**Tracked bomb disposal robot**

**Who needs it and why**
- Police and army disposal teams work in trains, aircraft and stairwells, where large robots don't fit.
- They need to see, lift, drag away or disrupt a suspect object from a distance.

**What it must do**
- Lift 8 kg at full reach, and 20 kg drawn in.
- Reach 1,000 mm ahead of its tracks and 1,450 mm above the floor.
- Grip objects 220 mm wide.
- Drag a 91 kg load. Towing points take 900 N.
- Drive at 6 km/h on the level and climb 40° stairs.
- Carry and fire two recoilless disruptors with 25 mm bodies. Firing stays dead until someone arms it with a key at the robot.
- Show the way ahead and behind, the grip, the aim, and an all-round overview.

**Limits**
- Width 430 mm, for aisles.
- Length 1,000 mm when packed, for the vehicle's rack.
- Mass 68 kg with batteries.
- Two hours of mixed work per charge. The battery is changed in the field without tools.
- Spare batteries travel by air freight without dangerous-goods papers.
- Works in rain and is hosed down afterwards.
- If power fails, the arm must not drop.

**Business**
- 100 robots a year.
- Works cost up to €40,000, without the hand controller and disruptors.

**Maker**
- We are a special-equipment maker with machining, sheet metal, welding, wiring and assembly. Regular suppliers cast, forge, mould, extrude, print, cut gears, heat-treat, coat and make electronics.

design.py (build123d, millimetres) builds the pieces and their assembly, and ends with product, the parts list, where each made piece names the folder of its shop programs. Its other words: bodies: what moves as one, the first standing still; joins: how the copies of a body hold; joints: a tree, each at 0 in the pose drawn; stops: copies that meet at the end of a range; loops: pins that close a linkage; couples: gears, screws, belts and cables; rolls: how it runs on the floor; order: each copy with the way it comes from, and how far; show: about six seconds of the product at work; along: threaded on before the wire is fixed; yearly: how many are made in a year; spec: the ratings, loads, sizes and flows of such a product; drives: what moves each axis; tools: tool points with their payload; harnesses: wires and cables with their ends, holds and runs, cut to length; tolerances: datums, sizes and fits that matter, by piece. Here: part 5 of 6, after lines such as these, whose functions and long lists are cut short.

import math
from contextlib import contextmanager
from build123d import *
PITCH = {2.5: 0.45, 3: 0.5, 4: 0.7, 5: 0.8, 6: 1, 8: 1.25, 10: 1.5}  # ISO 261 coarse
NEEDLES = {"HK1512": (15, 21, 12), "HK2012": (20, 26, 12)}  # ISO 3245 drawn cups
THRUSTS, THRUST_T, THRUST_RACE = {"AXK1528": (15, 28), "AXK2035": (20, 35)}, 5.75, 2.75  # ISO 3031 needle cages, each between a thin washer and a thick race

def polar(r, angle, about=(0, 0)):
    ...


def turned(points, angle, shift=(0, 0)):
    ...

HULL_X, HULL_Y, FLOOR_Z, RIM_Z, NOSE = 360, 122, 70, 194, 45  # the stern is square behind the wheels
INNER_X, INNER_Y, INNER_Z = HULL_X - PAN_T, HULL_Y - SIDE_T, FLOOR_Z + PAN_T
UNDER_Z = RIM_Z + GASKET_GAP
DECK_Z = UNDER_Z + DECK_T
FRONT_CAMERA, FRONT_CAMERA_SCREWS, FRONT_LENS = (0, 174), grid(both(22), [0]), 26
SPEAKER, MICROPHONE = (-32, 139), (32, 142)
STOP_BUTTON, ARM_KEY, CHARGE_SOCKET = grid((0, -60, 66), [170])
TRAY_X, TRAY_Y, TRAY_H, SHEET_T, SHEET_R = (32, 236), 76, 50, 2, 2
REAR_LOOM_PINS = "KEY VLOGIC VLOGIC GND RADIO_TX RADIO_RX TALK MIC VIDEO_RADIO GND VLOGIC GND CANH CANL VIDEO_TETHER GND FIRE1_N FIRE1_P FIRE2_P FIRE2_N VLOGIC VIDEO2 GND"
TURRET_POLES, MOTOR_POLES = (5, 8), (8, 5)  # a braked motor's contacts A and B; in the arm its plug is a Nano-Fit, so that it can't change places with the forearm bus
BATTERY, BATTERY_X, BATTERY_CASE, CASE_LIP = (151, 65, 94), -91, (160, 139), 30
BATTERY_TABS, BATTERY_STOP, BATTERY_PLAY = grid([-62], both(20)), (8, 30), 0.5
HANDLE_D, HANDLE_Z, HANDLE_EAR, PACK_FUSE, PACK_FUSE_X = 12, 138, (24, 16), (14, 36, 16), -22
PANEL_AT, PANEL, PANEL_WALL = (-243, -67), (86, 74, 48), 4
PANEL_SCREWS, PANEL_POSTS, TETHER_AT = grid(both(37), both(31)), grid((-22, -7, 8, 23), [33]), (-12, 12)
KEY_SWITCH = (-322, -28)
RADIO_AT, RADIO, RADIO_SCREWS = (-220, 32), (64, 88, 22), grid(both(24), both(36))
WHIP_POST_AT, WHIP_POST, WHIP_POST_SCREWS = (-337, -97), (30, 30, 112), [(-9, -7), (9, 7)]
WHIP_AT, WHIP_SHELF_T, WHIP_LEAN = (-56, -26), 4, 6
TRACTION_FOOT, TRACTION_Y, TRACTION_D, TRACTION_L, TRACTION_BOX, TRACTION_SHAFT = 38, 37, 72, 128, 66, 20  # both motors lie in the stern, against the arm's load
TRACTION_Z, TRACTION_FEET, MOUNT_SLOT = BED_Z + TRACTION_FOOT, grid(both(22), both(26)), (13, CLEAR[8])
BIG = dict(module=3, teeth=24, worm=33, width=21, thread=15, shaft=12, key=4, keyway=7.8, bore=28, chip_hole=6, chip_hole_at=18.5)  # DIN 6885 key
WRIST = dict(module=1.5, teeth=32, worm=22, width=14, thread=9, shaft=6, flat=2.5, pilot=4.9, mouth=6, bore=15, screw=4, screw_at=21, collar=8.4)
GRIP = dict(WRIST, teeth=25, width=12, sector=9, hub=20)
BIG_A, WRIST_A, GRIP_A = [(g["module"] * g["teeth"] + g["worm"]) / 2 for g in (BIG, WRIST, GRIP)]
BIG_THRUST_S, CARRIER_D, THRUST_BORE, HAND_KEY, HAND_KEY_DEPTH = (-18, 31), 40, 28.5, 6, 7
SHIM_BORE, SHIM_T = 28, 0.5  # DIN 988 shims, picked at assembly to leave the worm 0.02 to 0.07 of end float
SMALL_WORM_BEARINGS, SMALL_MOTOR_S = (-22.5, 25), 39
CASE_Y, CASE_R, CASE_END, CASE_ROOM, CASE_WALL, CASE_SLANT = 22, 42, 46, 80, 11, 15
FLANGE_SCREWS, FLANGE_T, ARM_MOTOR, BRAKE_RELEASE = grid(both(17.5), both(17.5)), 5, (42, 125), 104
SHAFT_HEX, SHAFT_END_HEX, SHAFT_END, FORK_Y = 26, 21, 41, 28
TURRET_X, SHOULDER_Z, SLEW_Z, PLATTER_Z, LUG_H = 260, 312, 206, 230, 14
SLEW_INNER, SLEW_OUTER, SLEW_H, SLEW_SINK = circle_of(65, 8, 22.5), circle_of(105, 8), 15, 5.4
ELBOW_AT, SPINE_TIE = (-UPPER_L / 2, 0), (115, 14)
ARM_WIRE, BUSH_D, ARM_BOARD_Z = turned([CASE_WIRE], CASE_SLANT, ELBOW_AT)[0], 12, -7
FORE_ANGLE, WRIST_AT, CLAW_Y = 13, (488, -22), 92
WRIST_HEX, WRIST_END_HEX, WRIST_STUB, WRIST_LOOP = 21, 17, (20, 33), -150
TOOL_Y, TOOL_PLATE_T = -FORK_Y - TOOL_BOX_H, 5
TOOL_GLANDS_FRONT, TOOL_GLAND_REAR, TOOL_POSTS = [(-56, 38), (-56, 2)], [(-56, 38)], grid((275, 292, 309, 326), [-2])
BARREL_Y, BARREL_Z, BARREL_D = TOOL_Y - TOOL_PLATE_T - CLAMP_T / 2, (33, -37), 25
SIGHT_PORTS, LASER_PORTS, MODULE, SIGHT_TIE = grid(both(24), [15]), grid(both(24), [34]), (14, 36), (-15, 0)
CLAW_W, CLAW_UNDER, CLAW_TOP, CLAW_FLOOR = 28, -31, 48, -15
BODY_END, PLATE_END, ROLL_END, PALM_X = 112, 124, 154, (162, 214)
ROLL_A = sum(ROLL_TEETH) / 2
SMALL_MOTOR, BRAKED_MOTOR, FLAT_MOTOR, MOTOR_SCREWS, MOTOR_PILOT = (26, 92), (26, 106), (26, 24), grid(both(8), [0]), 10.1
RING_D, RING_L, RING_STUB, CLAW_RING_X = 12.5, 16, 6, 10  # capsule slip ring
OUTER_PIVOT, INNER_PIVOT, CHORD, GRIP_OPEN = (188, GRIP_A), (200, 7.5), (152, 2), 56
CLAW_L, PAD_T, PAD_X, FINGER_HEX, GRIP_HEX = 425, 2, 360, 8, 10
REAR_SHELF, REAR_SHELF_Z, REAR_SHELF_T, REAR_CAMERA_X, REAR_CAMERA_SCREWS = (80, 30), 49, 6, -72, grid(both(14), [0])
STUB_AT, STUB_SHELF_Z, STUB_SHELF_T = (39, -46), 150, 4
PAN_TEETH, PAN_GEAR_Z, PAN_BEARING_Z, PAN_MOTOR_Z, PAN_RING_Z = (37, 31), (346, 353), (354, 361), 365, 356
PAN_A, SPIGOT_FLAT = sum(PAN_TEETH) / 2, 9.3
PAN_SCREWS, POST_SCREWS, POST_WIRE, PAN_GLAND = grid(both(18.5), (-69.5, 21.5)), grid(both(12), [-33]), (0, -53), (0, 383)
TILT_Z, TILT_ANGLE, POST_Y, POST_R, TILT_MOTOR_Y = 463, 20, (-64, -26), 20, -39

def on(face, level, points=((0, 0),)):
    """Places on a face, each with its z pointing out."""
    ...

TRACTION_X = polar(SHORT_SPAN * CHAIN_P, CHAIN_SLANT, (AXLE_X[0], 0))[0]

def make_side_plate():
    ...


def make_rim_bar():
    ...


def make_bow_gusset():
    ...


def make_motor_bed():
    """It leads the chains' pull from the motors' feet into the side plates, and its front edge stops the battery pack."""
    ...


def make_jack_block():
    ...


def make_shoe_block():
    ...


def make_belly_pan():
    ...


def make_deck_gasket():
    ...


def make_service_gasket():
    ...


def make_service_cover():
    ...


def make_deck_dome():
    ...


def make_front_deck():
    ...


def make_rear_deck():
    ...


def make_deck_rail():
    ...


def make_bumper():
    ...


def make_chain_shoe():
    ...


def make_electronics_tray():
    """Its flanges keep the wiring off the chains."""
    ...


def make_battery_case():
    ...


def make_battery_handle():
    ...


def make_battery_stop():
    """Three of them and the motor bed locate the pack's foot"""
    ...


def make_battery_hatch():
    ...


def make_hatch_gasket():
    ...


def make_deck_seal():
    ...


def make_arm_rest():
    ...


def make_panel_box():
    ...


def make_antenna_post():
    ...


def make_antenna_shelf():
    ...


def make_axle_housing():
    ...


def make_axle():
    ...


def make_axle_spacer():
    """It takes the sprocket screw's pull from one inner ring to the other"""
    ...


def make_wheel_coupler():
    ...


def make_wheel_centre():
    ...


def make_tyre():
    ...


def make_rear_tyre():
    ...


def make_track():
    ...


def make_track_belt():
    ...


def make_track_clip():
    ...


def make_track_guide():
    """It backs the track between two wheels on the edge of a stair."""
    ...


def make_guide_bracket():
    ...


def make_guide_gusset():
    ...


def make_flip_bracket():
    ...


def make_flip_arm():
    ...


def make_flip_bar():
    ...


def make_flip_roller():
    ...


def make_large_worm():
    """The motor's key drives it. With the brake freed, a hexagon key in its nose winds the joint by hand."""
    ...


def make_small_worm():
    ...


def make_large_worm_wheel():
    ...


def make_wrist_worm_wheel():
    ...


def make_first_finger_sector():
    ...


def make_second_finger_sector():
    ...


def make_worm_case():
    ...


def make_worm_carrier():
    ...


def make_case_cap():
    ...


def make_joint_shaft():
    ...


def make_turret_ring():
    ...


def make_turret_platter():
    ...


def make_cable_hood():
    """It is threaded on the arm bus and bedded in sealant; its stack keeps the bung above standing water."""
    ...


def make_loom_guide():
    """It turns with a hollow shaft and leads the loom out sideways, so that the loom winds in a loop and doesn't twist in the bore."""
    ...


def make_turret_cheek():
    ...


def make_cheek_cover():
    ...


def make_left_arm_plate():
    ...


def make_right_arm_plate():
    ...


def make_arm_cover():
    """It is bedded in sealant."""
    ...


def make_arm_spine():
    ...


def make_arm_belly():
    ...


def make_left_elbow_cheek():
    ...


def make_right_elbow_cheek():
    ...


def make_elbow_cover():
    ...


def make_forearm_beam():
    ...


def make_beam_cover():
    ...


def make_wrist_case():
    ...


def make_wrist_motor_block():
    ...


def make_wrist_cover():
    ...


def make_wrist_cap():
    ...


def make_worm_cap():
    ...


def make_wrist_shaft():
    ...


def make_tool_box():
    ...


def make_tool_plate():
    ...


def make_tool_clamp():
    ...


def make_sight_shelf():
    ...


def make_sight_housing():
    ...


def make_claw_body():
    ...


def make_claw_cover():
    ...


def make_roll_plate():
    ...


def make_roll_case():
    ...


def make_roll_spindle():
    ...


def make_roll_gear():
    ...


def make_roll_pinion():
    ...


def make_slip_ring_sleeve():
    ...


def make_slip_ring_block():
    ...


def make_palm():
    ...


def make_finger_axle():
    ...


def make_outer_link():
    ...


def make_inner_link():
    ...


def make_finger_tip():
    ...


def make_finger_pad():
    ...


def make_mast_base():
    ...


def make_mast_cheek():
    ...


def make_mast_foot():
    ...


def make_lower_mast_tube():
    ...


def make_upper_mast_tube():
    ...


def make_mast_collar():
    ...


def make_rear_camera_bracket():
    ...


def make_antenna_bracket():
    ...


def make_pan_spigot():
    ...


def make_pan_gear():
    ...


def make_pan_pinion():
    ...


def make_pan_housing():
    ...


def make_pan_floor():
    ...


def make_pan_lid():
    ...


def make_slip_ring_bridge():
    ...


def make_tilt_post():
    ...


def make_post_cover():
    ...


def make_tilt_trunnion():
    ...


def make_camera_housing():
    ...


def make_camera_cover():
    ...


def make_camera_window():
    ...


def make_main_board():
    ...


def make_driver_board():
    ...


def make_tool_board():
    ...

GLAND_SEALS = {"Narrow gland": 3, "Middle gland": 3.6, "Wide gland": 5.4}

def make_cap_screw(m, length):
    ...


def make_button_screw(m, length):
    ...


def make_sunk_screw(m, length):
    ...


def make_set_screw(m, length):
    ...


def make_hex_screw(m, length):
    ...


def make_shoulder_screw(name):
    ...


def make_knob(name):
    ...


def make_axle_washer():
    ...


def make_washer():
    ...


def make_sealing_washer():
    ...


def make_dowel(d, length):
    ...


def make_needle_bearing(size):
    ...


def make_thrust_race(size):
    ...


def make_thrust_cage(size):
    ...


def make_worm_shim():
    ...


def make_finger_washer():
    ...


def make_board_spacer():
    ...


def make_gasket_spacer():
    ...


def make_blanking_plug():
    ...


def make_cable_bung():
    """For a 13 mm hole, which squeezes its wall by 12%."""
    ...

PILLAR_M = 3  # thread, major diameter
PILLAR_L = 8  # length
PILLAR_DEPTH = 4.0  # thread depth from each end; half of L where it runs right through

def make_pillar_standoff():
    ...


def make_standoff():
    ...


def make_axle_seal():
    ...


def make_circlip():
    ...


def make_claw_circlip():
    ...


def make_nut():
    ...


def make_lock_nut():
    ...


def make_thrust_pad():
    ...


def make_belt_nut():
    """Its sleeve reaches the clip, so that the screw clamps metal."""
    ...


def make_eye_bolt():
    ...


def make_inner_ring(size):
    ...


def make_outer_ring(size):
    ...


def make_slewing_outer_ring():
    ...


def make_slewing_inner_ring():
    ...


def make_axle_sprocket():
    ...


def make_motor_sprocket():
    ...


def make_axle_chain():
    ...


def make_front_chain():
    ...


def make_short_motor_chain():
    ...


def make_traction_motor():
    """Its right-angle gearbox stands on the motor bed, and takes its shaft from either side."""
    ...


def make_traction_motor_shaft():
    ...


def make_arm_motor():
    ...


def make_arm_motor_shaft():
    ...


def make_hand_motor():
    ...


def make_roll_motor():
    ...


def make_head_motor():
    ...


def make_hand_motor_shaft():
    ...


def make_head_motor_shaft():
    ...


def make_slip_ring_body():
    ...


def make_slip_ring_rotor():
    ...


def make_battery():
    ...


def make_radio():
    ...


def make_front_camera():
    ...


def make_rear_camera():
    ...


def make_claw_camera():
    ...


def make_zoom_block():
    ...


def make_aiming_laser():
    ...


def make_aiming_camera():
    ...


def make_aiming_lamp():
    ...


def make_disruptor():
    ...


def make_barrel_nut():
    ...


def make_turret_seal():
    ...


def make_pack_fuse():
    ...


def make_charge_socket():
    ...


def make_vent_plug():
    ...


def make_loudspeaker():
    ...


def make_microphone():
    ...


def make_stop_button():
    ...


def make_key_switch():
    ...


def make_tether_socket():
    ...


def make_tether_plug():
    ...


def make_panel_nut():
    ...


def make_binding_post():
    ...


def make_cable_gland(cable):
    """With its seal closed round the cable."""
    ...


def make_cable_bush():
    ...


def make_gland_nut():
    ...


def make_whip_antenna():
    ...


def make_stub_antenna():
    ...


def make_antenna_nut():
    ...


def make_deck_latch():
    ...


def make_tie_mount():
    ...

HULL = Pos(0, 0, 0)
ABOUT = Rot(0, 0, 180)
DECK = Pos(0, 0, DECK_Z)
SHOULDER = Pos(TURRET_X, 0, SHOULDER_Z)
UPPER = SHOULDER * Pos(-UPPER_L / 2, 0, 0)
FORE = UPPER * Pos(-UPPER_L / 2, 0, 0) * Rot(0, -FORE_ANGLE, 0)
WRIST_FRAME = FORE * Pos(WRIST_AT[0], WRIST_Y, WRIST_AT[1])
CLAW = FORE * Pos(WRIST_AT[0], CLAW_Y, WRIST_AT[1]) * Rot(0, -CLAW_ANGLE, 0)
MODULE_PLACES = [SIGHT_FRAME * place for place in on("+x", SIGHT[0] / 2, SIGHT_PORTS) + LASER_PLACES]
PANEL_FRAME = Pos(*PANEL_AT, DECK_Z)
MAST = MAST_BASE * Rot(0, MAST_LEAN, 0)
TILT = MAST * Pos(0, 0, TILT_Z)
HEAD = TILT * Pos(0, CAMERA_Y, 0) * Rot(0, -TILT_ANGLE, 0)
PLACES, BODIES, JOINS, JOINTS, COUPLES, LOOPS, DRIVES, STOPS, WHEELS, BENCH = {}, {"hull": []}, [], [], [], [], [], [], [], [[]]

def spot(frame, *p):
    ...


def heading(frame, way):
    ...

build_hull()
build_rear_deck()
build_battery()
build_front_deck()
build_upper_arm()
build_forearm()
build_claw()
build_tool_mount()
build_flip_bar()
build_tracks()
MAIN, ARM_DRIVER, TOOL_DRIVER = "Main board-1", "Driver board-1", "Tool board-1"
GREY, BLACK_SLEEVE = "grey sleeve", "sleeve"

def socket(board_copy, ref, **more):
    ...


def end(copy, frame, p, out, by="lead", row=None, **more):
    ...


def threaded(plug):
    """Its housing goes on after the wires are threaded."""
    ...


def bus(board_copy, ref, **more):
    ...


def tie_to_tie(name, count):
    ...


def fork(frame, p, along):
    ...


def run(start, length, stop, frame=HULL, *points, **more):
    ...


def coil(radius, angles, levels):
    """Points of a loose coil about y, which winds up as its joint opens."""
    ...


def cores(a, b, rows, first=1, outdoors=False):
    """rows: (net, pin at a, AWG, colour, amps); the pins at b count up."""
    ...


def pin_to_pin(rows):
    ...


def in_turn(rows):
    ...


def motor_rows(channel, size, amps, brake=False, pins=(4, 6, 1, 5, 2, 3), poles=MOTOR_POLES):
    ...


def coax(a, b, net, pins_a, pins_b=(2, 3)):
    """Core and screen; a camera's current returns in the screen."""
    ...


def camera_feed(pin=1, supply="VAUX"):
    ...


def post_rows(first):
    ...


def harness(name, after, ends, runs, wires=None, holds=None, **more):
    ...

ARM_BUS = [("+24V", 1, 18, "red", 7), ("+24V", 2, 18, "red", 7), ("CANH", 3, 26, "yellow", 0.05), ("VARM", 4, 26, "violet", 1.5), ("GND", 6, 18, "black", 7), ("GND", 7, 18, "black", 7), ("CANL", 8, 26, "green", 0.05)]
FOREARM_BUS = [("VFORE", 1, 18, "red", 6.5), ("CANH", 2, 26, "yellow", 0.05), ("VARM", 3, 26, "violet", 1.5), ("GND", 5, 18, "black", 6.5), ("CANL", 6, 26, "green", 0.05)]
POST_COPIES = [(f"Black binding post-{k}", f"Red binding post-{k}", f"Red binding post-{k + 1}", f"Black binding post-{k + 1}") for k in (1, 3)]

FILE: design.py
def wire_hull():
    tabs = Pos(BATTERY_X + BATTERY_TABS[0][0], 0, INNER_Z + SHEET_T + BATTERY[2] + 3)
    inner, outer = (BATTERY[1] / 2 + 0.1 + y for _, y in BATTERY_TABS)
    tab = lambda y: end(f"Battery-{1 + (y > 0)}", tabs, (0, y, 0), "+x", "flag 6.3", amps=30, mm2=4)
    pack = lambda out, **more: end("Battery-1", tabs, (107, -10, 0.9), out, "XT60", "+y", **more)
    heavy = lambda a, b, *rows: [[net, f"{a}.{p}", f"{b}.{q}", f"AWG12 silicone {colour}", 30] for net, p, q, colour in rows]
    for name, y in (("Battery link", -inner), ("Fuse link", inner)):
        harness(name, "Pack fuse-1", {"a": tab(y), "b": end("Pack fuse-1", tabs, (PACK_FUSE_X - BATTERY_TABS[0][0] - PACK_FUSE[0] / 2, y, 0), "-x")}, [run("a", 30, "b")], heavy("a", "b", ("VMID", 1, 1, "blue")))
    harness("Pack lead", "Pack fuse-1", {"plug": pack("-x"), "minus": tab(-outer), "plus": tab(outer)}, [run("plug", 105, "minus"), run("plug", 120, "plus", tabs, (55, 30, 2))],
            heavy("plug", "minus", ("GND", 1, 1, "black")) + heavy("plug", "plus", ("VBAT", 2, 1, "red")))
    harness("Battery lead", "@battery pack", {"main": socket(MAIN, "J1"), "plug": pack("+x", mates="Pack lead.plug")}, [run("main", 110, "battery tie"), run("battery tie", 60, "plug")], heavy("main", "plug", ("GND", 1, 1, "black"), ("VBAT", 2, 2, "red")))

    track_wires = lambda rail: cores("power", "motor", [("GND", 1, 14, "black", 12), (rail, 2, 14, "red", 12)]) + cores("can", "motor", [("CANH", 1, 26, "yellow", 0.05), ("CANL", 2, 26, "green", 0.05)], 3)
    traction = lambda n, k: end(f"Traction motor-{n}", HULL, (TRACTION_X + TRACTION_BOX / 2 - 14, k * (TRACTION_Y + 20), TRACTION_Z + TRACTION_D / 2), (0, k, 1))
    stern = lambda copy, depth, place, pitch=8: end(copy, HULL, (depth - HULL_X, *place), "+x", "solder", "+y", pitch=pitch)
    harness("Hull loom", "Deck gasket-1",
            {"power": socket(MAIN, "J2"), "can": socket(MAIN, "J5"), "main": bus(MAIN, "J11"), "motor": traction(1, 1),
             "stop": stern("Stop button-1", 42, STOP_BUTTON), "key": stern("Arming key-1", 36, ARM_KEY), "charge": stern("Charge socket-1", 14, CHARGE_SOCKET)},
            [*(run(plug, 145, "left 1 tie", HULL, (100, 75, 160)) for plug in ("power", "can", "main")), *tie_to_tie("left", 4), run("left 3 tie", 90, "motor"),
             run("left 4 tie", 50, "y"), run("y", 65, "charge"), run("y", 95, "stop"), run("y", 170, "key", HULL, (-285, -30, 161))],
            track_wires("VLEFT") + cores("main", "stop", [("VLOGIC", 1, 24, "orange", 0.1), ("COIL", 4, 24, "brown", 0.1)]) + cores("main", "key", [("SAFE", 2, 24, "pink", 1.5), ("KEYED", 5, 24, "violet", 1.5)])
            + cores("main", "charge", [("CHARGE", 6, 18, "red", 2), ("GND", 3, 18, "black", 2)]), {"y": fork(HULL, (-285, 76, 170), "-y")})
    harness("Right track lead", "@electronics", {"power": socket(MAIN, "J3"), "can": socket(MAIN, "J6"), "motor": traction(2, -1)},
            [*(run(plug, 148, "right 1 tie", HULL, (85, -75, 142), (98, -95, 170)) for plug in ("power", "can")), *tie_to_tie("right", 3), run("right 3 tie", 90, "motor")], track_wires("VRIGHT"))
    harness("Front loom", "@electronics",
            {"main": socket(MAIN, "J8"), "camera": end("Front camera-1", HULL, (338, 10, FRONT_CAMERA[1] - 16), "-z"), "speaker": end("Loudspeaker-1", HULL, (INNER_X - 5.5, *polar(5, 90, SPEAKER)), "-x"), "microphone": end("Microphone-1", HULL, (INNER_X - 4.5, *MICROPHONE), "-x", "solder", "+y", pitch=4)},
            [run("main", 100, "tray tie", cover="twisted"), run("tray tie", 135, "nose tie", HULL, (300, 66, 120), cover="twisted"), run("nose tie", 65, "camera"), run("nose tie", 100, "speaker"), run("nose tie", 60, "microphone")],
            cores("main", "camera", camera_feed(1, "VLOGIC")) + cores("main", "speaker", [("SPK_P", 4, 28, "red", 0.3), ("SPK_N", 5, 28, "blue", 0.3)]) + cores("main", "microphone", [("MIC", 6, 28, "yellow", 0.01), ("GND", 7, 28, "grey", 0.01)]),
            cables=[coax("main", "camera", "VIDEO1", (2, 3))])
    harness("Turret motor lead", "Front deck-1", {"driver": socket(MAIN, "J9", after="@front deck"), "motor": end("Arm motor-1", HULL, (TURRET_X - CASE_END - 95, -BIG_A, UNDER_Z - CASE_Y - 20.7), "-z")},
            [run("driver", 85, "motor")], cores("driver", "motor", motor_rows(1, 20, 4.7, brake=True, poles=TURRET_POLES)))

    pins = [None] + REAR_LOOM_PINS.split()
    rows = lambda first, colours, size=26, amps=0.4: [(pins[pin], pin, size, colour, amps) for pin, colour in enumerate(colours.split(), first)]
    posts = {f"post {k}": end(copy, PANEL_FRAME, (x, 9 - PANEL[1] / 2, z), "+y", "solder") for k, (copy, (x, z)) in enumerate(zip(POST_COPIES[0], PANEL_POSTS))}
    harness("Rear loom", "Fold knob-1",
            {"main": socket(MAIN, "J7", after="@rear deck"), "key": end("Key switch-1", DECK, (*KEY_SWITCH, -36), "-z", "solder", "+x", pitch=8),
             "radio": end("Radio-1", Pos(*RADIO_AT, UNDER_Z), (10, -RADIO[1] / 2, -14), "-y", "JST PH 8", "+x"), "tether": end("Tether socket-1", PANEL_FRAME, (*TETHER_AT, PANEL[2] - 12), "-z", "solder", "+x", pitch=2.5),
             "camera": threaded(end("Rear camera-1", MAST, (REAR_CAMERA_X, -21, REAR_SHELF_Z + 18), "-y", "M5 3", exit=heading(MAST, "-z"))), **posts},
            [run("main", 225, "loom 1 tie", HULL, (100, -12, 140), (55, -40, 172), cover="braid"), *tie_to_tie("loom", 2),
             run("loom 2 tie", 120, "radio"), run("loom 2 tie", 125, "panel", HULL, (-215, -80, 172)), run("loom 2 tie", 148, "stern", HULL, (-230, -75, 162)), run("panel", 50, "tether"), *(run("panel", 65, post) for post in posts),
             run("stern", 70, "key"), run("stern", 85, "stern tie"), run("stern tie", 55, "rear camera gland"),
             run("rear camera gland", 230, "camera", HULL, (-370, 25, 320), cover=BLACK_SLEEVE)],
            cores("main", "key", rows(1, "red orange", 24, 1)) + cores("main", "radio", rows(3, "orange black blue violet grey pink")) + cores("main", "tether", rows(11, "orange black yellow green"))
            + [wire for post, row in zip(posts, post_rows(17)) for wire in cores("main", post, [row])] + cores("main", "camera", camera_feed(21, "VLOGIC"), outdoors=True),
            {"panel": fork(PANEL_FRAME, (0, 0, -8), "+z"), "stern": fork(HULL, (-268, -45, 168), (-1, 1, 0))},
            cables=[coax("main", "radio", "VIDEO_RADIO", (9, 10), (7, 8)), coax("main", "tether", "VIDEO_TETHER", (15, 16), (5, 6)), coax("main", "camera", "VIDEO2", (22, 23))])

    port = lambda y: threaded(end("Radio-1", Pos(*RADIO_AT, UNDER_Z), (-RADIO[0] / 2 - 6, y, -12), "-x", "SMA"))
    feeder = [{"kind": "RG316D coax", "d": 3, "from": "radio", "to": "antenna", "amps": 0.1}]
    harness("Whip coax", "Fold knob-1", {"radio": port(-36), "antenna": end("Whip antenna-1", Pos(*WHIP_POST_AT, DECK_Z), (*WHIP_AT, WHIP_POST[2] + WHIP_SHELF_T - 10), "-z")},
            [run("radio", 75, "whip tie"), run("whip tie", 125, "whip gland", HULL, (-322, -90, 178), (*WHIP_POST_AT, UNDER_Z), (*WHIP_POST_AT, DECK_Z + 25)), run("whip gland", 95, "antenna")], cables=feeder)
    harness("Stub coax", "Fold knob-1", {"radio": port(-8), "antenna": end("Stub antenna-1", MAST, (*STUB_AT, STUB_SHELF_Z + STUB_SHELF_T - 26), "-z")},
            [run("radio", 55, "stub gland"), run("stub gland", 265, "antenna", HULL, (-295, 20, 330))], cables=feeder)


def wire_mast():
    pan, tilt = motor_rows(2, 26, 0.2, pins=range(1, 7)), motor_rows(3, 26, 0.2, pins=range(7, 13))
    zoom = camera_feed(13) + [("ZOOM_TX", 14, 28, "blue", 0.01), ("ZOOM_RX", 15, 28, "pink", 0.01)]
    harness("Mast loom", "Fold knob-1", {"main": threaded(socket(MAIN, "J10", after="@rear deck")), "ring": end("Slip ring body-1", MAST, (0, 0, PAN_RING_Z), "-z")},
            [run("main", 190, "mast 1 tie", HULL, (70, 66, 170), cover="braid"), *tie_to_tie("mast", 3), run("mast 3 tie", 105, "mast gland", HULL, (-305, 88, 178)), run("mast gland", 42, "base tie"),
             run("base tie", 475, "ring", MAST, (0, 0, -10), (0, 0, 60), *[(*polar(6, 60 * k), 92 + 12 * k) for k in range(18)])],
            cores("main", "ring", pan + tilt + zoom), cables=[coax("main", "ring", "VIDEO3", (16, 17), (16, 17))])
    rotor = lambda angle: end("Slip ring rotor-1", MAST, (*polar(RING_STUB / 2, angle), PAN_RING_Z + RING_L + 9), (*polar(1, angle), 0))
    harness("Pan motor lead", "Slip ring bridge-1", {"ring": rotor(-135), "motor": end("Head motor-1", MAST, (*polar(11, 135, (0, -PAN_A)), PAN_MOTOR_Z + 18), (-1, 1, 0))}, [run("ring", 30, "motor")], cores("ring", "motor", in_turn(pan)))
    harness("Tilt motor lead", "@tilt head", {"ring": rotor(-45), "motor": threaded(end("Head motor-2", TILT, (0, TILT_MOTOR_Y - 16, -11), "-z", "JST GH 6", "+x"))},
            [run("ring", 135, "motor", MAST, (16, -PAN_A, 381), (8, -51, 381), (*POST_WIRE, 397))], cores("ring", "motor", in_turn(tilt)))
    harness("Zoom camera lead", "@camera cover", {"ring": rotor(90), "camera": threaded(end("Zoom block-1", HEAD, (-40, 30, 0), "-x", "JST GH 5", "+z"))},
            [run("ring", 28, "pan gland"), run("pan gland", 155, "camera gland", MAST, (0, 80, 395), (-5, 92, 425), cover=BLACK_SLEEVE), run("camera gland", 70, "camera")],
            cores("ring", "camera", in_turn(zoom)), cables=[coax("ring", "camera", "VIDEO3", (4, 5), (4, 5))])


def wire_arm():
    hole, axis = (ARM_WIRE[0] - ELBOW_AT[0], ARM_WIRE[1]), Pos(TURRET_X, 0, 0)
    harness("Arm bus", "Turret platter-1", {"a": bus(MAIN, "J4", after="@front deck"), "b": threaded(bus(ARM_DRIVER, "J1", after="Arm belly-1"))},
            [run("a", 190, "floor tie", HULL, (165, 0, 130), (215, -45, 108), cover=BLACK_SLEEVE),
             run("floor tie", 400, "turret tie", axis, *[(*polar(46, 40 * k - 60), 84 + 3.5 * k) for k in range(10)], cover=BLACK_SLEEVE),
             run("turret tie", 185, "turret gland", axis, (0, 0, 135), (0, 0, 212), (0, 14, 226.6), (0, 29, 226.6)),
             run("turret gland", 410, "shoulder tie", SHOULDER, *coil(31, (195, -165), (49, 37)), (-hole[0], CASE_Y + 3, hole[1]), (-hole[0] - 16, CASE_Y - 4, hole[1] + 3)), run("shoulder tie", 135, "b", cover="twisted")],
            pin_to_pin(ARM_BUS), cables=[coax("a", "b", "VIDEO_BUS", (5, 10), (5, 10))])
    for name, copy, channel, frame in (("Shoulder", "Arm motor-2", 2, UPPER * ABOUT), ("Elbow", "Arm motor-3", 1, UPPER)):
        tail = frame * Pos(ELBOW_AT[0], 0, 0) * Rot(0, -CASE_SLANT, 0) * Pos(CASE_END + ARM_MOTOR[1], 0, -BIG_A)
        harness(name + " motor lead", "Arm belly-1", {"driver": socket(ARM_DRIVER, f"J{channel + 2}"), "motor": end(copy, tail, (0, 13 if channel == 1 else -13, -8), "+x")}, [run("driver", 30, "motor")], cores("driver", "motor", motor_rows(channel, 20, 4.7, brake=True)))
    way_out = turned([(hole[0] + 16, hole[1] + 3), hole], -FORE_ANGLE)
    harness("Forearm bus", TOOL_DRIVER, {"a": bus(ARM_DRIVER, "J2", after="Arm belly-1"), "b": threaded(bus(TOOL_DRIVER, "J1"))},
            [run("a", 130, "elbow tie", cover="twisted"), run("elbow tie", 320, "forearm tie", FORE, *[(x, y, z) for (x, z), y in zip(way_out, (4 - CASE_Y, -CASE_Y - 3))], *coil(36, (45, 285), (-33, -35))),
             run("forearm tie", 100, "duct 1 tie", FORE, (86, -31, 22), (98, -12, 31)), *tie_to_tie("duct", 2), run("duct 2 tie", 55, "tool box gland"), run("tool box gland", 65, "b", FORE, (262, -58, 26), cover="twisted")],
            pin_to_pin(FOREARM_BUS), cables=[coax("a", "b", "VIDEO_BUS", (4, 8), (4, 8))])


def wire_claw():
    harness("Wrist motor lead", "Beam cover-1", {"driver": threaded(socket(TOOL_DRIVER, "J3")), "motor": end("Hand motor-1", WRIST_FRAME, (-SMALL_MOTOR_S - SMALL_MOTOR[1], 6, WRIST_A), "-x")},
            [run("driver", 95, "to wrist gland", FORE, (300, -62, 9)), run("to wrist gland", 255, "wrist gland", FORE, (420, -50, -12), (440, -25, -5), (400, -22, 13), (355, -18, 13), cover=GREY), run("wrist gland", 33, "motor")],
            cores("driver", "motor", motor_rows(1, 24, 2)))
    roll, grip = motor_rows(2, 24, 2, brake=True), motor_rows(3, 24, 2)
    # Each pole of the grip motor takes three ways of the slip ring side by side, 1 A each at the bridge's limit; the encoder has four more
    ways = [(net, pin, 28, colour, 1) for net, pin, _, colour, _ in in_turn(grip[:2]) for _ in range(3)]
    harness("Claw loom", "Beam cover-1",
            {**{name: threaded(socket(TOOL_DRIVER, ref)) for name, ref in (("roll", "J4"), ("grip", "J5"), ("video", "J6"))}, "motor": end("Roll motor-1", CLAW, (BODY_END - BRAKED_MOTOR[1], 7, ROLL_A - 3), "-x"),
             "splice": {"by": "splice", "body": "claw", **fork(CLAW, (-6, 17, 10), "-z"), "row": heading(CLAW, "+x"), "pitch": 3.5},
             "ring": end("Slip ring body-2", CLAW, (CLAW_RING_X + 6, RING_D / 2, 0), "+y"), "ways": end("Slip ring body-2", CLAW, (CLAW_RING_X + 2, RING_D / 2, 0), "+y"), "camera": threaded(end("Claw camera-1", CLAW, (113, CLAW_W + 15.5, 0), "-x", "M5 3"))},
            [run("roll", 75, "to claw gland"), run("grip", 55, "to claw gland"), run("video", 40, "to claw gland"),
             run("wrist tie", 400, "to claw gland", WRIST_FRAME, *coil(46, (WRIST_LOOP + 40, 90), (-36, -80)), cover=GREY),
             run("wrist tie", 105, "claw tie", FORE, *[(WRIST_AT[0], y, WRIST_AT[1]) for y in (FORK_Y, CLAW_Y + CLAW_FLOOR)], cover=GREY),
             run("claw tie", 35, "motor"), run("claw tie", 70, "ring", CLAW, (-2, 6, 30), (6, 18, 12)), run("claw tie", 50, "splice"), run("splice", 40, "ways"),
             run("claw tie", 95, "claw gland", CLAW, (-6, 5, 28), (2, 10, -8)), run("claw gland", 205, "camera", CLAW, (5, 56, -20), (-20, 52, -5), (-8, 48, 22), (45, 45, 16), cover=GREY)],
            cores("roll", "motor", roll) + cores("grip", "splice", grip[:2]) + cores("splice", "ways", ways) + cores("grip", "ring", grip[2:])
            + cores("video", "camera", camera_feed(), outdoors=True), cables=[coax("video", "camera", "VIDEO1", (2, 3))])
    harness("Grip motor lead", "Slip ring rotor-2", {"ring": end("Slip ring rotor-2", CLAW, (CLAW_RING_X + RING_L + 11, 0, 0), "+x"), "motor": end("Hand motor-2", CLAW, (OUTER_PIVOT[0] - SMALL_MOTOR_S - SMALL_MOTOR[1], 0, 0), "-x", "solder", "+y", pitch=1.5)},
            [run("ring", 20, "motor")], cores("motor", "ring", ways + in_turn(grip)[2:]))


def wire_tools():
    modules = {name: end(copy, place, (0, 0, -MODULE[1]), "-z", "solder", "+x", pitch=2.5, after="Aiming laser-2") for name, copy, place in zip("adbc", ("Aiming camera-1", "Aiming lamp-1", "Aiming laser-1", "Aiming laser-2"), MODULE_PLACES)}
    harness("Sight lead", "@tool mount", {"driver": threaded(socket(TOOL_DRIVER, "J7", after="Beam cover-1")), **modules},
            [run("driver", 140, "to sight gland", FORE, (328, -64, 25), (300, -48, 48)), run("to sight gland", 165, "sight gland", FORE, (195, -66, 55), (205, -72, 105), cover=GREY), run("sight gland", 65, "sight tie"), *(run("sight tie", 64, name) for name in modules)],
            cores("driver", "a", camera_feed()) + [wire for a, b in ("ab", "bc", "cd") for wire in cores(a, b, camera_feed())]
            + cores("driver", "b", [("LASER", 4, 26, "green", 0.05)], 2) + cores("b", "c", [("LASER", 2, 26, "green", 0.03)], 2) + cores("driver", "d", [("LAMP", 5, 26, "yellow", 0.05)], 2),
            cables=[coax("driver", "a", "VIDEO2", (2, 3))])
    lid = TOOL_Y - TOOL_PLATE_T
    posts = {f"post {k}": end(copy, FORE, (x, lid + 8, z - 1.5), "-z", "solder") for k, (copy, (x, z)) in enumerate(zip(POST_COPIES[1], TOOL_POSTS))}
    harness("Firing loom", "Beam cover-1", {"driver": socket(TOOL_DRIVER, "J8"), **posts}, [run("driver", length, post, FORE, (x, -56, -28)) for post, (x, _), length in zip(posts, TOOL_POSTS, (100, 85, 75, 70))],
            [wire for post, row in zip(posts, post_rows(1)) for wire in cores("driver", post, [row])])
    for k, z in enumerate(BARREL_Z):
        pair = {name: end(POST_COPIES[1][2 * k + n], FORE, (TOOL_POSTS[2 * k + n][0], lid - 17, TOOL_POSTS[0][1]), "-y", "screw") for n, name in enumerate("ab")}
        harness(f"Firing lead {k + 1}", "Disruptor-2", {"breech": end(f"Disruptor-{k + 1}", FORE, (250, BARREL_Y, z), "-x"), **pair},
                [run("breech", 130 + 30 * k + 18 * n, name, FORE, (222, -110, z), (255 + 25 * k, -124, 0.7 * z), cover=GREY) for n, name in enumerate("ab")],
                [wire for name, row in zip("ab", in_turn(post_rows(1)[2 * k:2 * k + 2])) for wire in cores("breech", name, [row], outdoors=True)])


wire_hull()
wire_mast()
wire_arm()
wire_claw()
wire_tools()


def copies(name, piece):
    return [place * piece for place in PLACES[name]]


if __name__ == "__main__":
    assembly = Compound(children=[
        *copies("Belly pan", make_belly_pan()),  # Belly pan
        *copies("Side plate", make_side_plate()),  # Side plate
        *copies("Motor bed", make_motor_bed()),  # Motor bed
        *copies("Battery stop", make_battery_stop()),  # Battery stop
        *copies("Rim bar", make_rim_bar()),  # Rim bar
        *copies("Bow gusset", make_bow_gusset()),  # Bow gusset
        *copies("Jack block", make_jack_block()),  # Jack block
        *copies("Shoe block", make_shoe_block()),  # Shoe block
        *copies("Tie mount", make_tie_mount()),  # Tie mount
        *copies("Flip bracket", make_flip_bracket()),  # Flip bracket
        *copies("Cap screw M6x16", make_cap_screw(6, 16)),  # Cap screw M6x16
        *copies("Loudspeaker", make_loudspeaker()),  # Loudspeaker
        *copies("Microphone", make_microphone()),  # Microphone
        *copies("Vent plug", make_vent_plug()),  # Vent plug
        *copies("Panel nut", make_panel_nut()),  # Panel nut
        *copies("Front camera", make_front_camera()),  # Front camera
        *copies("Button screw M4x10", make_button_screw(4, 10)),  # Button screw M4x10
        *copies("Bumper", make_bumper()),  # Bumper
        *copies("Eye bolt", make_eye_bolt()),  # Eye bolt
        *copies("Nut", make_nut()),  # Nut
        *copies("Axle housing", make_axle_housing()),  # Axle housing
        *copies("Bearing 6204 outer ring", make_outer_ring("6204")),  # Bearing 6204 outer ring
        *copies("Bearing 6204 inner ring", make_inner_ring("6204")),  # Bearing 6204 inner ring
        *copies("Axle spacer", make_axle_spacer()),  # Axle spacer
        *copies("Bearing 6004 outer ring", make_outer_ring("6004")),  # Bearing 6004 outer ring
        *copies("Bearing 6004 inner ring", make_inner_ring("6004")),  # Bearing 6004 inner ring
        *copies("Axle seal", make_axle_seal()),  # Axle seal
        *copies("Axle", make_axle()),  # Axle
        *copies("Washer", make_washer()),  # Washer
        *copies("Cap screw M6x20", make_cap_screw(6, 20)),  # Cap screw M6x20
        *copies("Axle sprocket", make_axle_sprocket()),  # Axle sprocket
        *copies("Axle washer", make_axle_washer()),  # Axle washer
        *copies("Button screw M8x16", make_button_screw(8, 16)),  # Button screw M8x16
        *copies("Hex screw M6x60", make_hex_screw(6, 60)),  # Hex screw M6x60
        *copies("Lock nut", make_lock_nut()),  # Lock nut
        *copies("Traction motor", make_traction_motor()),  # Traction motor
        *copies("Traction motor shaft", make_traction_motor_shaft()),  # Traction motor shaft
        *copies("Motor sprocket", make_motor_sprocket()),  # Motor sprocket
        *copies("Set screw M5x8", make_set_screw(5, 8)),  # Set screw M5x8
        *copies("Sealing washer", make_sealing_washer()),  # Sealing washer
        *copies("Button screw M8x25", make_button_screw(8, 25)),  # Button screw M8x25
        *copies("Short motor chain", make_short_motor_chain()),  # Short motor chain
        *copies("Axle chain", make_axle_chain()),  # Axle chain
        *copies("Front chain", make_front_chain()),  # Front chain
        *copies("Chain shoe", make_chain_shoe()),  # Chain shoe
        *copies("Thrust pad", make_thrust_pad()),  # Thrust pad
        *copies("Button screw M6x40", make_button_screw(6, 40)),  # Button screw M6x40
        *copies("Set screw M6x40", make_set_screw(6, 40)),  # Set screw M6x40
        *copies("Electronics tray", make_electronics_tray()),  # Electronics tray
        *copies("Standoff", make_standoff()),  # Standoff
        *copies("Main board", make_main_board()),  # Main board
        *copies("Button screw M3x6", make_button_screw(3, 6)),  # Button screw M3x6
        *copies("Button screw M4x6", make_button_screw(4, 6)),  # Button screw M4x6
        *copies("Stop button", make_stop_button()),  # Stop button
        *copies("Arming key", make_key_switch()),  # Arming key
        *copies("Charge socket", make_charge_socket()),  # Charge socket
        *copies("Deck gasket", make_deck_gasket()),  # Deck gasket
        *copies("Gasket spacer", make_gasket_spacer()),  # Gasket spacer
        *copies("Rear deck", make_rear_deck()),  # Rear deck
        *copies("Deck seal", make_deck_seal()),  # Deck seal
        *copies("Cable bung", make_cable_bung()),  # Cable bung
        *copies("Radio", make_radio()),  # Radio
        *copies("Sunk screw M4x12", make_sunk_screw(4, 12)),  # Sunk screw M4x12
        *copies("Key switch", make_key_switch()),  # Key switch
        *copies("Narrow gland", make_cable_gland(GLAND_SEALS["Narrow gland"])),  # Narrow gland
        *copies("Panel box", make_panel_box()),  # Panel box
        *copies("Tether socket", make_tether_socket()),  # Tether socket
        *copies("Red binding post", make_binding_post()),  # Red binding post
        *copies("Black binding post", make_binding_post()),  # Black binding post
        *copies("Cap screw M4x16", make_cap_screw(4, 16)),  # Cap screw M4x16
        *copies("Antenna post", make_antenna_post()),  # Antenna post
        *copies("Cap screw M5x16", make_cap_screw(5, 16)),  # Cap screw M5x16
        *copies("Antenna shelf", make_antenna_shelf()),  # Antenna shelf
        *copies("Button screw M5x12", make_button_screw(5, 12)),  # Button screw M5x12
        *copies("Whip antenna", make_whip_antenna()),  # Whip antenna
        *copies("Antenna nut", make_antenna_nut()),  # Antenna nut
        *copies("Mast base", make_mast_base()),  # Mast base
        *copies("Cap screw M8x20", make_cap_screw(8, 20)),  # Cap screw M8x20
        *copies("Mast foot", make_mast_foot()),  # Mast foot
        *copies("Lower mast tube", make_lower_mast_tube()),  # Lower mast tube
        *copies("Rear camera bracket", make_rear_camera_bracket()),  # Rear camera bracket
        *copies("Button screw M4x16", make_button_screw(4, 16)),  # Button screw M4x16
        *copies("Rear camera", make_rear_camera()),  # Rear camera
        *copies("Button screw M4x12", make_button_screw(4, 12)),  # Button screw M4x12
        *copies("Mast collar", make_mast_collar()),  # Mast collar
        *copies("Upper mast tube", make_upper_mast_tube()),  # Upper mast tube
        *copies("Cap screw M3x10", make_cap_screw(3, 10)),  # Cap screw M3x10
        *copies("Mast knob", make_knob("Mast knob")),  # Mast knob
        *copies("Antenna bracket", make_antenna_bracket()),  # Antenna bracket
        *copies("Button screw M4x8", make_button_screw(4, 8)),  # Button screw M4x8
        *copies("Stub antenna", make_stub_antenna()),  # Stub antenna
        *copies("Pan housing", make_pan_housing()),  # Pan housing
        *copies("Bearing 6804 outer ring", make_outer_ring("6804")),  # Bearing 6804 outer ring
        *copies("Bearing 6804 inner ring", make_inner_ring("6804")),  # Bearing 6804 inner ring
        *copies("Head motor", make_head_motor()),  # Head motor
        *copies("Head motor shaft", make_head_motor_shaft()),  # Head motor shaft
        *copies("Cap screw M2.5x12", make_cap_screw(2.5, 12)),  # Cap screw M2.5x12
        *copies("Pan pinion", make_pan_pinion()),  # Pan pinion
        *copies("Set screw M3x10", make_set_screw(3, 10)),  # Set screw M3x10
        *copies("Button screw M4x4", make_button_screw(4, 4)),  # Button screw M4x4
        *copies("Pan spigot", make_pan_spigot()),  # Pan spigot
        *copies("Pan gear", make_pan_gear()),  # Pan gear
        *copies("Set screw M3x6", make_set_screw(3, 6)),  # Set screw M3x6
        *copies("Slip ring body", make_slip_ring_body()),  # Slip ring body
        *copies("Slip ring rotor", make_slip_ring_rotor()),  # Slip ring rotor
        *copies("Circlip", make_circlip()),  # Circlip
        *copies("Slip ring bridge", make_slip_ring_bridge()),  # Slip ring bridge
        *copies("Pan floor", make_pan_floor()),  # Pan floor
        *copies("Button screw M3x8", make_button_screw(3, 8)),  # Button screw M3x8
        *copies("Button screw M3x4", make_button_screw(3, 4)),  # Button screw M3x4
        *copies("Tilt post", make_tilt_post()),  # Tilt post
        *copies("Cap screw M2.5x8", make_cap_screw(2.5, 8)),  # Cap screw M2.5x8
        *copies("Tilt trunnion", make_tilt_trunnion()),  # Tilt trunnion
        *copies("Set screw M3x12", make_set_screw(3, 12)),  # Set screw M3x12
        *copies("Pan lid", make_pan_lid()),  # Pan lid
        *copies("Sunk screw M4x10", make_sunk_screw(4, 10)),  # Sunk screw M4x10
        *copies("Camera housing", make_camera_housing()),  # Camera housing
        *copies("Zoom block", make_zoom_block()),  # Zoom block
        *copies("Camera window", make_camera_window()),  # Camera window
        *copies("Camera cover", make_camera_cover()),  # Camera cover
        *copies("Gland nut", make_gland_nut()),  # Gland nut
        *copies("Sunk screw M3x8", make_sunk_screw(3, 8)),  # Sunk screw M3x8
        *copies("Post cover", make_post_cover()),  # Post cover
        *copies("Mast cheek", make_mast_cheek()),  # Mast cheek
        *copies("Sunk screw M4x16", make_sunk_screw(4, 16)),  # Sunk screw M4x16
        *copies("Mast pivot", make_shoulder_screw("Mast pivot")),  # Mast pivot
        *copies("Fold knob", make_knob("Fold knob")),  # Fold knob
        *copies("Battery case", make_battery_case()),  # Battery case
        *copies("Battery", make_battery()),  # Battery
        *copies("Pack fuse", make_pack_fuse()),  # Pack fuse
        *copies("Battery handle", make_battery_handle()),  # Battery handle
        *copies("Battery hatch", make_battery_hatch()),  # Battery hatch
        *copies("Hatch gasket", make_hatch_gasket()),  # Hatch gasket
        *copies("Arm rest", make_arm_rest()),  # Arm rest
        *copies("Hatch knob", make_knob("Hatch knob")),  # Hatch knob
        *copies("Worm case", make_worm_case()),  # Worm case
        *copies("Dowel 5x12", make_dowel(5, 12)),  # Dowel 5x12
        *copies("Needle bearing HK1512", make_needle_bearing("HK1512")),  # Needle bearing HK1512
        *copies("Thrust race AXK1528", make_thrust_race("AXK1528")),  # Thrust race AXK1528
        *copies("Thrust cage AXK1528", make_thrust_cage("AXK1528")),  # Thrust cage AXK1528
        *copies("Joint shaft", make_joint_shaft()),  # Joint shaft
        *copies("Large worm wheel", make_large_worm_wheel()),  # Large worm wheel
        *copies("Bearing 6905 outer ring", make_outer_ring("6905")),  # Bearing 6905 outer ring
        *copies("Bearing 6905 inner ring", make_inner_ring("6905")),  # Bearing 6905 inner ring
        *copies("Case cap", make_case_cap()),  # Case cap
        *copies("Large worm", make_large_worm()),  # Large worm
        *copies("Thrust race AXK2035", make_thrust_race("AXK2035")),  # Thrust race AXK2035
        *copies("Thrust cage AXK2035", make_thrust_cage("AXK2035")),  # Thrust cage AXK2035
        *copies("Worm shim", make_worm_shim()),  # Worm shim
        *copies("Worm carrier", make_worm_carrier()),  # Worm carrier
        *copies("Needle bearing HK2012", make_needle_bearing("HK2012")),  # Needle bearing HK2012
        *copies("Arm motor", make_arm_motor()),  # Arm motor
        *copies("Arm motor shaft", make_arm_motor_shaft()),  # Arm motor shaft
        *copies("Blanking plug", make_blanking_plug()),  # Blanking plug
        *copies("Loom guide", make_loom_guide()),  # Loom guide
        *copies("Front deck", make_front_deck()),  # Front deck
        *copies("Sunk screw M5x16", make_sunk_screw(5, 16)),  # Sunk screw M5x16
        *copies("Turret ring", make_turret_ring()),  # Turret ring
        *copies("Turret seal", make_turret_seal()),  # Turret seal
        *copies("Slewing outer ring", make_slewing_outer_ring()),  # Slewing outer ring
        *copies("Slewing inner ring", make_slewing_inner_ring()),  # Slewing inner ring
        *copies("Cap screw M5x18", make_cap_screw(5, 18)),  # Cap screw M5x18
        *copies("Turret platter", make_turret_platter()),  # Turret platter
        *copies("Cable hood", make_cable_hood()),  # Cable hood
        *copies("Deck rail", make_deck_rail()),  # Deck rail
        *copies("Cap screw M4x30", make_cap_screw(4, 30)),  # Cap screw M4x30
        *copies("Service gasket", make_service_gasket()),  # Service gasket
        *copies("Service cover", make_service_cover()),  # Service cover
        *copies("Deck dome", make_deck_dome()),  # Deck dome
        *copies("Deck latch", make_deck_latch()),  # Deck latch
        *copies("Tether plug", make_tether_plug()),  # Tether plug
        *copies("Arm spine", make_arm_spine()),  # Arm spine
        *copies("Right arm plate", make_right_arm_plate()),  # Right arm plate
        *copies("Cable bush", make_cable_bush()),  # Cable bush
        *copies("Set screw M5x5", make_set_screw(5, 5)),  # Set screw M5x5
        *copies("Driver board", make_driver_board()),  # Driver board
        *copies("Board pillar", make_pillar_standoff()),  # Board pillar
        *copies("Button screw M3x5", make_button_screw(3, 5)),  # Button screw M3x5
        *copies("Arm belly", make_arm_belly()),  # Arm belly
        *copies("Left arm plate", make_left_arm_plate()),  # Left arm plate
        *copies("Arm cover", make_arm_cover()),  # Arm cover
        *copies("Turret cheek", make_turret_cheek()),  # Turret cheek
        *copies("Dowel 6x24", make_dowel(6, 24)),  # Dowel 6x24
        *copies("Cheek cover", make_cheek_cover()),  # Cheek cover
        *copies("Forearm beam", make_forearm_beam()),  # Forearm beam
        *copies("Left elbow cheek", make_left_elbow_cheek()),  # Left elbow cheek
        *copies("Elbow cover", make_elbow_cover()),  # Elbow cover
        *copies("Right elbow cheek", make_right_elbow_cheek()),  # Right elbow cheek
        *copies("Wrist case", make_wrist_case()),  # Wrist case
        *copies("Wrist motor block", make_wrist_motor_block()),  # Wrist motor block
        *copies("Hand motor", make_hand_motor()),  # Hand motor
        *copies("Hand motor shaft", make_hand_motor_shaft()),  # Hand motor shaft
        *copies("Bearing 7000A outer ring", make_outer_ring("7000A")),  # Bearing 7000A outer ring
        *copies("Bearing 7000A inner ring", make_inner_ring("7000A")),  # Bearing 7000A inner ring
        *copies("Small worm", make_small_worm()),  # Small worm
        *copies("Set screw M4x6", make_set_screw(4, 6)),  # Set screw M4x6
        *copies("Wrist worm wheel", make_wrist_worm_wheel()),  # Wrist worm wheel
        *copies("Wrist shaft", make_wrist_shaft()),  # Wrist shaft

        *copies("Wrist cap", make_wrist_cap()),  # Wrist cap
        *copies("Worm cap", make_worm_cap()),  # Worm cap
        *copies("Button screw M3x10", make_button_screw(3, 10)),  # Button screw M3x10
        *copies("Button screw M6x6", make_button_screw(6, 6)),  # Button screw M6x6
        *copies("Middle gland", make_cable_gland(GLAND_SEALS["Middle gland"])),  # Middle gland
        *copies("Wrist cover", make_wrist_cover()),  # Wrist cover
        *copies("Cap screw M8x40", make_cap_screw(8, 40)),  # Cap screw M8x40
        *copies("Claw body", make_claw_body()),  # Claw body
        *copies("Slip ring block", make_slip_ring_block()),  # Slip ring block
        *copies("Cap screw M3x30", make_cap_screw(3, 30)),  # Cap screw M3x30
        *copies("Roll spindle", make_roll_spindle()),  # Roll spindle
        *copies("Roll case", make_roll_case()),  # Roll case
        *copies("Bearing 6807 outer ring", make_outer_ring("6807")),  # Bearing 6807 outer ring
        *copies("Bearing 6807 inner ring", make_inner_ring("6807")),  # Bearing 6807 inner ring
        *copies("Roll gear", make_roll_gear()),  # Roll gear
        *copies("Set screw M4x5", make_set_screw(4, 5)),  # Set screw M4x5
        *copies("Roll plate", make_roll_plate()),  # Roll plate
        *copies("Roll motor", make_roll_motor()),  # Roll motor
        *copies("Roll motor shaft", make_hand_motor_shaft()),  # Roll motor shaft
        *copies("Roll pinion", make_roll_pinion()),  # Roll pinion
        *copies("Slip ring sleeve", make_slip_ring_sleeve()),  # Slip ring sleeve
        *copies("Cap screw M4x45", make_cap_screw(4, 45)),  # Cap screw M4x45
        *copies("Palm", make_palm()),  # Palm
        *copies("Sunk screw M5x12", make_sunk_screw(5, 12)),  # Sunk screw M5x12
        *copies("First finger sector", make_first_finger_sector()),  # First finger sector
        *copies("Finger axle", make_finger_axle()),  # Finger axle
        *copies("Finger tip", make_finger_tip()),  # Finger tip
        *copies("Finger pad", make_finger_pad()),  # Finger pad
        *copies("Outer link", make_outer_link()),  # Outer link
        *copies("Finger washer", make_finger_washer()),  # Finger washer
        *copies("Inner link", make_inner_link()),  # Inner link
        *copies("Link pin", make_shoulder_screw("Link pin")),  # Link pin
        *copies("Second finger sector", make_second_finger_sector()),  # Second finger sector
        *copies("Claw circlip", make_claw_circlip()),  # Claw circlip
        *copies("Set screw M6x20", make_set_screw(6, 20)),  # Set screw M6x20
        *copies("Claw cover", make_claw_cover()),  # Claw cover
        *copies("Claw camera", make_claw_camera()),  # Claw camera
        *copies("Camera knob", make_knob("Camera knob")),  # Camera knob
        *copies("Tool box", make_tool_box()),  # Tool box
        *copies("Board spacer", make_board_spacer()),  # Board spacer
        *copies("Tool board", make_tool_board()),  # Tool board
        *copies("Wide gland", make_cable_gland(GLAND_SEALS["Wide gland"])),  # Wide gland
        *copies("Beam cover", make_beam_cover()),  # Beam cover
        *copies("Tool plate", make_tool_plate()),  # Tool plate
        *copies("Tool clamp", make_tool_clamp()),  # Tool clamp
        *copies("Button screw M6x16", make_button_screw(6, 16)),  # Button screw M6x16
        *copies("Sight shelf", make_sight_shelf()),  # Sight shelf
        *copies("Sight housing", make_sight_housing()),  # Sight housing
        *copies("Aiming camera", make_aiming_camera()),  # Aiming camera
        *copies("Aiming lamp", make_aiming_lamp()),  # Aiming lamp
        *copies("Aiming laser", make_aiming_laser()),  # Aiming laser
        *copies("Disruptor", make_disruptor()),  # Disruptor
        *copies("Barrel nut", make_barrel_nut()),  # Barrel nut
        *copies("Button screw M6x8", make_button_screw(6, 8)),  # Button screw M6x8
        *copies("Flip bar", make_flip_bar()),  # Flip bar
        *copies("Flip arm", make_flip_arm()),  # Flip arm
        *copies("Flip pivot", make_shoulder_screw("Flip pivot")),  # Flip pivot
        *copies("Flip knob", make_knob("Flip knob")),  # Flip knob
        *copies("Flip roller", make_flip_roller()),  # Flip roller
        *copies("Roller pin", make_shoulder_screw("Roller pin")),  # Roller pin
        *copies("Guide bracket", make_guide_bracket()),  # Guide bracket
        *copies("Guide gusset", make_guide_gusset()),  # Guide gusset
        *copies("Track guide", make_track_guide()),  # Track guide
        *copies("Button screw M6x10", make_button_screw(6, 10)),  # Button screw M6x10
        *copies("Wheel coupler", make_wheel_coupler()),  # Wheel coupler
        *copies("Wheel centre", make_wheel_centre()),  # Wheel centre
        *copies("Button screw M6x12", make_button_screw(6, 12)),  # Button screw M6x12
        *copies("Rear tyre", make_rear_tyre()),  # Rear tyre
        *copies("Tyre", make_tyre()),  # Tyre
        *copies("Track belt", make_track_belt()),  # Track belt
        *copies("Track", make_track()),  # Track
        *copies("Belt nut", make_belt_nut()),  # Belt nut
        *copies("Track clip", make_track_clip()),  # Track clip
    ])


def thread(m, start, end, male=False, pitch=None):
    return {"male": male, "d": m, "pitch": pitch or PITCH[m], "from": start, "to": end}


def threads(m, depth, places, **more):
    return [thread(m, spot(place), spot(place, 0, 0, -depth), **more) for place in places]


def stud(m, length, pitch=None):
    return threads(m, length, [HULL], male=True, pitch=pitch)


def bought(name, material, finish, grams=None, threads=None, **more):
    return {"bought": name, "material": material, "finish": finish, **({"grams": grams} if grams else {}), **({"threads": threads} if threads else {}), **more}


BLACK, GRAPHITE, BLACK_ZINC = "#1d1e21 anodised aluminium", "#33353a anodised aluminium", "#2b2e33 zinc steel"
MADE = [
    ("aluminium 6061-T6", BLACK, "Front deck, Rear deck, Bumper, Battery handle, Panel box, Antenna post, Antenna shelf, Axle housing, Wheel coupler, Flip bracket, Flip arm, Flip bar, Worm case, Worm carrier, Case cap, Turret ring, "
     "Cheek cover, Left arm plate, Right arm plate, Arm spine, Elbow cover, Forearm beam, Wrist case, Wrist motor block, Wrist cap, Tool box, Tool plate, Tool clamp, Sight housing, Claw cover, Roll plate, Roll case, "
     "Mast base, Mast cheek, Mast foot, Mast collar, Pan spigot, Pan housing, Pan floor, Pan lid, Tilt post, Post cover, Tilt trunnion, Camera housing, Camera cover"),
    ("aluminium 7075-T6", GRAPHITE, "Turret platter"),
    ("aluminium 6061-T6", GRAPHITE, "Service cover, Beam cover, Wrist cover"),
    ("aluminium 6061-T6", "aluminium", "Sight shelf, Worm cap"),
    ("aluminium 7075-T6", BLACK, "Turret cheek, Left elbow cheek, Right elbow cheek, Claw body, Roll spindle, Palm"),
    ("aluminium 7075-T6", "#c9a24a anodised aluminium", "Finger tip"),
    ("aluminium 6063-T6", BLACK, "Lower mast tube, Upper mast tube, Rear camera bracket"),
    ("aluminium 6063-T6", "aluminium", "Deck rail"),
    ("aluminium 5052-H32", "black paint", "Belly pan, Side plate, Motor bed, Bow gusset, Battery stop, Guide bracket, Guide gusset"),
    ("aluminium 6061-T6", "black paint", "Rim bar, Jack block, Shoe block"),
    ("aluminium 5052-H32", BLACK, "Arm belly, Arm cover, Battery case, Antenna bracket"),
    ("aluminium 5052-H32", "aluminium", "Electronics tray"),
    ("alloy steel 42CrMo4", "blackened steel", "Axle, Joint shaft, Wrist shaft, Finger axle, Pan pinion"),  # bought tempered
    ("alloy steel 42CrMo4", BLACK_ZINC, "Outer link"),
    ("case-hardening steel 16MnCr5", "blackened steel", "Roll gear, Roll pinion"),
    ("case-hardening steel 16MnCr5", "polished steel", "Large worm, Small worm"),
    ("structural steel S355", BLACK_ZINC, "Inner link"),
    ("steel C45", BLACK_ZINC, "Track clip"),
    ("steel C45", "blackened steel", "Axle spacer"),
    ("phosphor bronze", "bronze", "Pan gear"),
    ("acetal (POM)", "black plastic", "Arm rest, Track guide, Chain shoe"),
    ("acetal (POM)", "#8b887e plastic", "Flip roller"),
    ("PA12", "#202329 plastic", "Battery hatch, Deck dome, Cable hood, Loom guide, Slip ring sleeve, Slip ring block, Slip ring bridge"),
    ("PA6-GF30", "#1b1c1f plastic", "Wheel centre"),
    ("rubber NR", "#3a3f43 rubber", "Tyre, Rear tyre"),
    ("rubber NR", "#2e2e30 rubber", "Track, Finger pad"),
    ("foam", "black rubber", "Deck gasket, Deck seal, Hatch gasket, Service gasket"),
    ("acrylic", "#6a6870 plastic", "Camera window"),
    ("FR4", "green", "Main board, Driver board, Tool board"),
]
SCREW_STANDARDS = {"Cap": "ISO4762", "Button": "ISO7380", "Sunk": "ISO10642", "Set": "ISO4026", "Hex": "ISO4017"}
TRACTION_UNIT = "brushless right-angle gear motor 72 mm with CAN driver, spring brake and encoder, 24 V 600 W, 25 to 1, 160 rpm, 36 N m"
ARM_UNIT = "planetary gear motor 42 mm with square flange, spring brake with release screw and multi-turn absolute encoder, 24 V 100 W, 168 to 1, 34 rpm, 20 N m, keyed 12 mm shaft"
HAND_UNIT = "planetary gear motor 26 mm with multi-turn absolute encoder, 24 V 40 W, 103 to 1, 80 rpm, 4 N m"
ROLL_UNIT = "planetary gear motor 26 mm with 0.06 N m spring brake and multi-turn absolute encoder, 24 V 40 W, 103 to 1, 80 rpm, 4 N m"
HEAD_UNIT = "flat gear motor 26 mm with slip clutch and multi-turn absolute encoder on its output, 24 V 3 W, 207 to 1, 20 rpm, 0.55 N m"
RING_UNIT = "capsule slip ring 12.5 mm, 18 ways, 2 A"
DISRUPTOR_UNIT = "recoilless water disruptor, 25 mm body"
SLEW_UNIT = "bolted crossed roller bearing 55 x 120 x 15, greased and sealed on both sides, static 29.5 kN"
BOUGHT = {
    "Traction motor": bought(TRACTION_UNIT, "steel", "black paint", 3700, threads(8, 14, on("-z", -TRACTION_FOOT, TRACTION_FEET))),
    "Traction motor shaft": bought(TRACTION_UNIT, "steel", "steel", 100),
    "Arm motor": bought(ARM_UNIT, "steel", "steel", 900),
    "Arm motor shaft": bought(ARM_UNIT, "steel", "steel", 20),
    "Hand motor": bought(HAND_UNIT, "steel", "steel", 260, threads(2.5, 6, on("+z", 0, MOTOR_SCREWS))),
    "Hand motor shaft": bought(HAND_UNIT, "steel", "steel", 6),
    "Roll motor": bought(ROLL_UNIT, "steel", "steel", 290, threads(2.5, 6, on("+z", 0, MOTOR_SCREWS))),
    "Roll motor shaft": bought(ROLL_UNIT, "steel", "steel", 6),
    "Head motor": bought(HEAD_UNIT, "steel", "steel", 45, threads(2.5, 6, on("+z", 0, MOTOR_SCREWS))),
    "Head motor shaft": bought(HEAD_UNIT, "steel", "steel", 6),
    "Slip ring body": bought(RING_UNIT, "plastic", "black plastic", 5),
    "Slip ring rotor": bought(RING_UNIT, "plastic", "black plastic", 2),
    "Slewing outer ring": bought(SLEW_UNIT, "bearing steel", "ground steel", 631),
    "Slewing inner ring": bought(SLEW_UNIT, "bearing steel", "ground steel", 369, threads(5, SLEW_H, on("+z", SLEW_H, SLEW_INNER))),
    "Axle sprocket": bought("sprocket for two simplex chains 06B-1, 19 teeth, hexagon bore 17", "steel C45", "steel"),
    "Motor sprocket": bought("sprocket 06B-1, 19 teeth, bore 20, keyway 6", "steel C45", "steel", None, threads(5, 10, on("-x", -20, [(0, 5)]))),
    "Axle chain": bought("roller chain 06B-1, simplex, 82 pitches", "steel", "grey steel", 320),
    "Front chain": bought("roller chain 06B-1, simplex, 83 pitches with a cranked link", "steel", "grey steel", 324),
    "Short motor chain": bought("roller chain 06B-1, simplex, 36 pitches", "steel", "grey steel", 141),
    "Track belt": bought("endless toothed belt 1896-8M, slit to 58 wide, glass cords", "rubber CR", "#2e2e30 rubber", 605),
    **{name: bought(f"throated worm wheel, module {gears['module']}, {gears['teeth']} teeth, for a one-start worm of {gears['worm']}, aluminium bronze CuAl10Fe5Ni5, hexagon bore {flats}", "bronze", "bronze")
       for name, gears, flats in (("Large worm wheel", BIG, SHAFT_HEX), ("Wrist worm wheel", WRIST, WRIST_HEX))},
    **{f"{name} finger sector": bought(f"throated worm wheel sector, {name.lower()} of a pair, module {GRIP['module']}, {GRIP['sector']} of {GRIP['teeth']} teeth, aluminium bronze CuAl10Fe5Ni5, hexagon bore {GRIP_HEX}", "bronze", "bronze") for name in ("First", "Second")},
    **{f"Needle bearing {size}": bought(f"drawn cup needle bearing ISO 3245, {d} x {outside} x {width}", "bearing steel", "ground steel") for size, (d, outside, width) in NEEDLES.items()},
    **{f"Thrust {part} {size}": bought(f"needle thrust bearing {size} with washers AS and LS, {d} x {outside}", "bearing steel", "ground steel") for size, (d, outside) in THRUSTS.items() for part in ("race", "cage")},
    **{name: bought("hardened dowel pin ISO8734 " + name.split()[1], "steel", "blackened steel") for name in PLACES if name.startswith("Dowel")},
    "Worm shim": bought(f"shim ring DIN988 {SHIM_BORE} x {CARRIER_D} x {SHIM_T}, made up to size in steps of 0.05", "steel", "steel"),
    "Washer": {"bought": "ISO7089 M6", "finish": "stainless steel"},
    "Sealing washer": bought("sealing washer 8.4 x 22, stainless with a rubber face", "stainless steel", "stainless steel"),
    "Axle seal": bought("rotary shaft seal 28 x 42 x 7, type AS, nbr", "rubber NBR", "black rubber", 12),
    "Axle washer": bought("large washer ISO7093 M8, stainless", "stainless steel", "stainless steel"),
    "Finger washer": bought("large washer ISO7093 M4, stainless", "stainless steel", "stainless steel"),
    "Board spacer": bought("spacer sleeve 3.2 x 6 x 5, nylon", "PA6", "white plastic"),
    "Gasket spacer": bought("spacer sleeve 4.3 x 8 x 2, aluminium", "aluminium", "aluminium"),
    "Board pillar": bought("hexagon standoff M3 x 8, female-female, 5.5 across flats, brass", "brass", "brass", 1.41, threads(PILLAR_M, PILLAR_DEPTH, on("-z", 0) + on("+z", PILLAR_L))),
    "Cable bung": bought("slit cable bung for a 13 mm hole, EPDM", "rubber EPDM", "black rubber"),
    "Blanking plug": bought("sealing cap 14 x 4, nbr", "rubber NBR", "black rubber"),
    "Circlip": bought("external circlip DIN471 20 x 1.2", "spring steel", "blackened steel", flexible=True),
    "Claw circlip": bought("external circlip DIN471 17 x 1", "spring steel", "blackened steel", flexible=True),
    "Turret seal": bought("V-ring seal VA-140, nbr, 126 free, for seats of 135 to 145", "rubber NBR", "black rubber"),
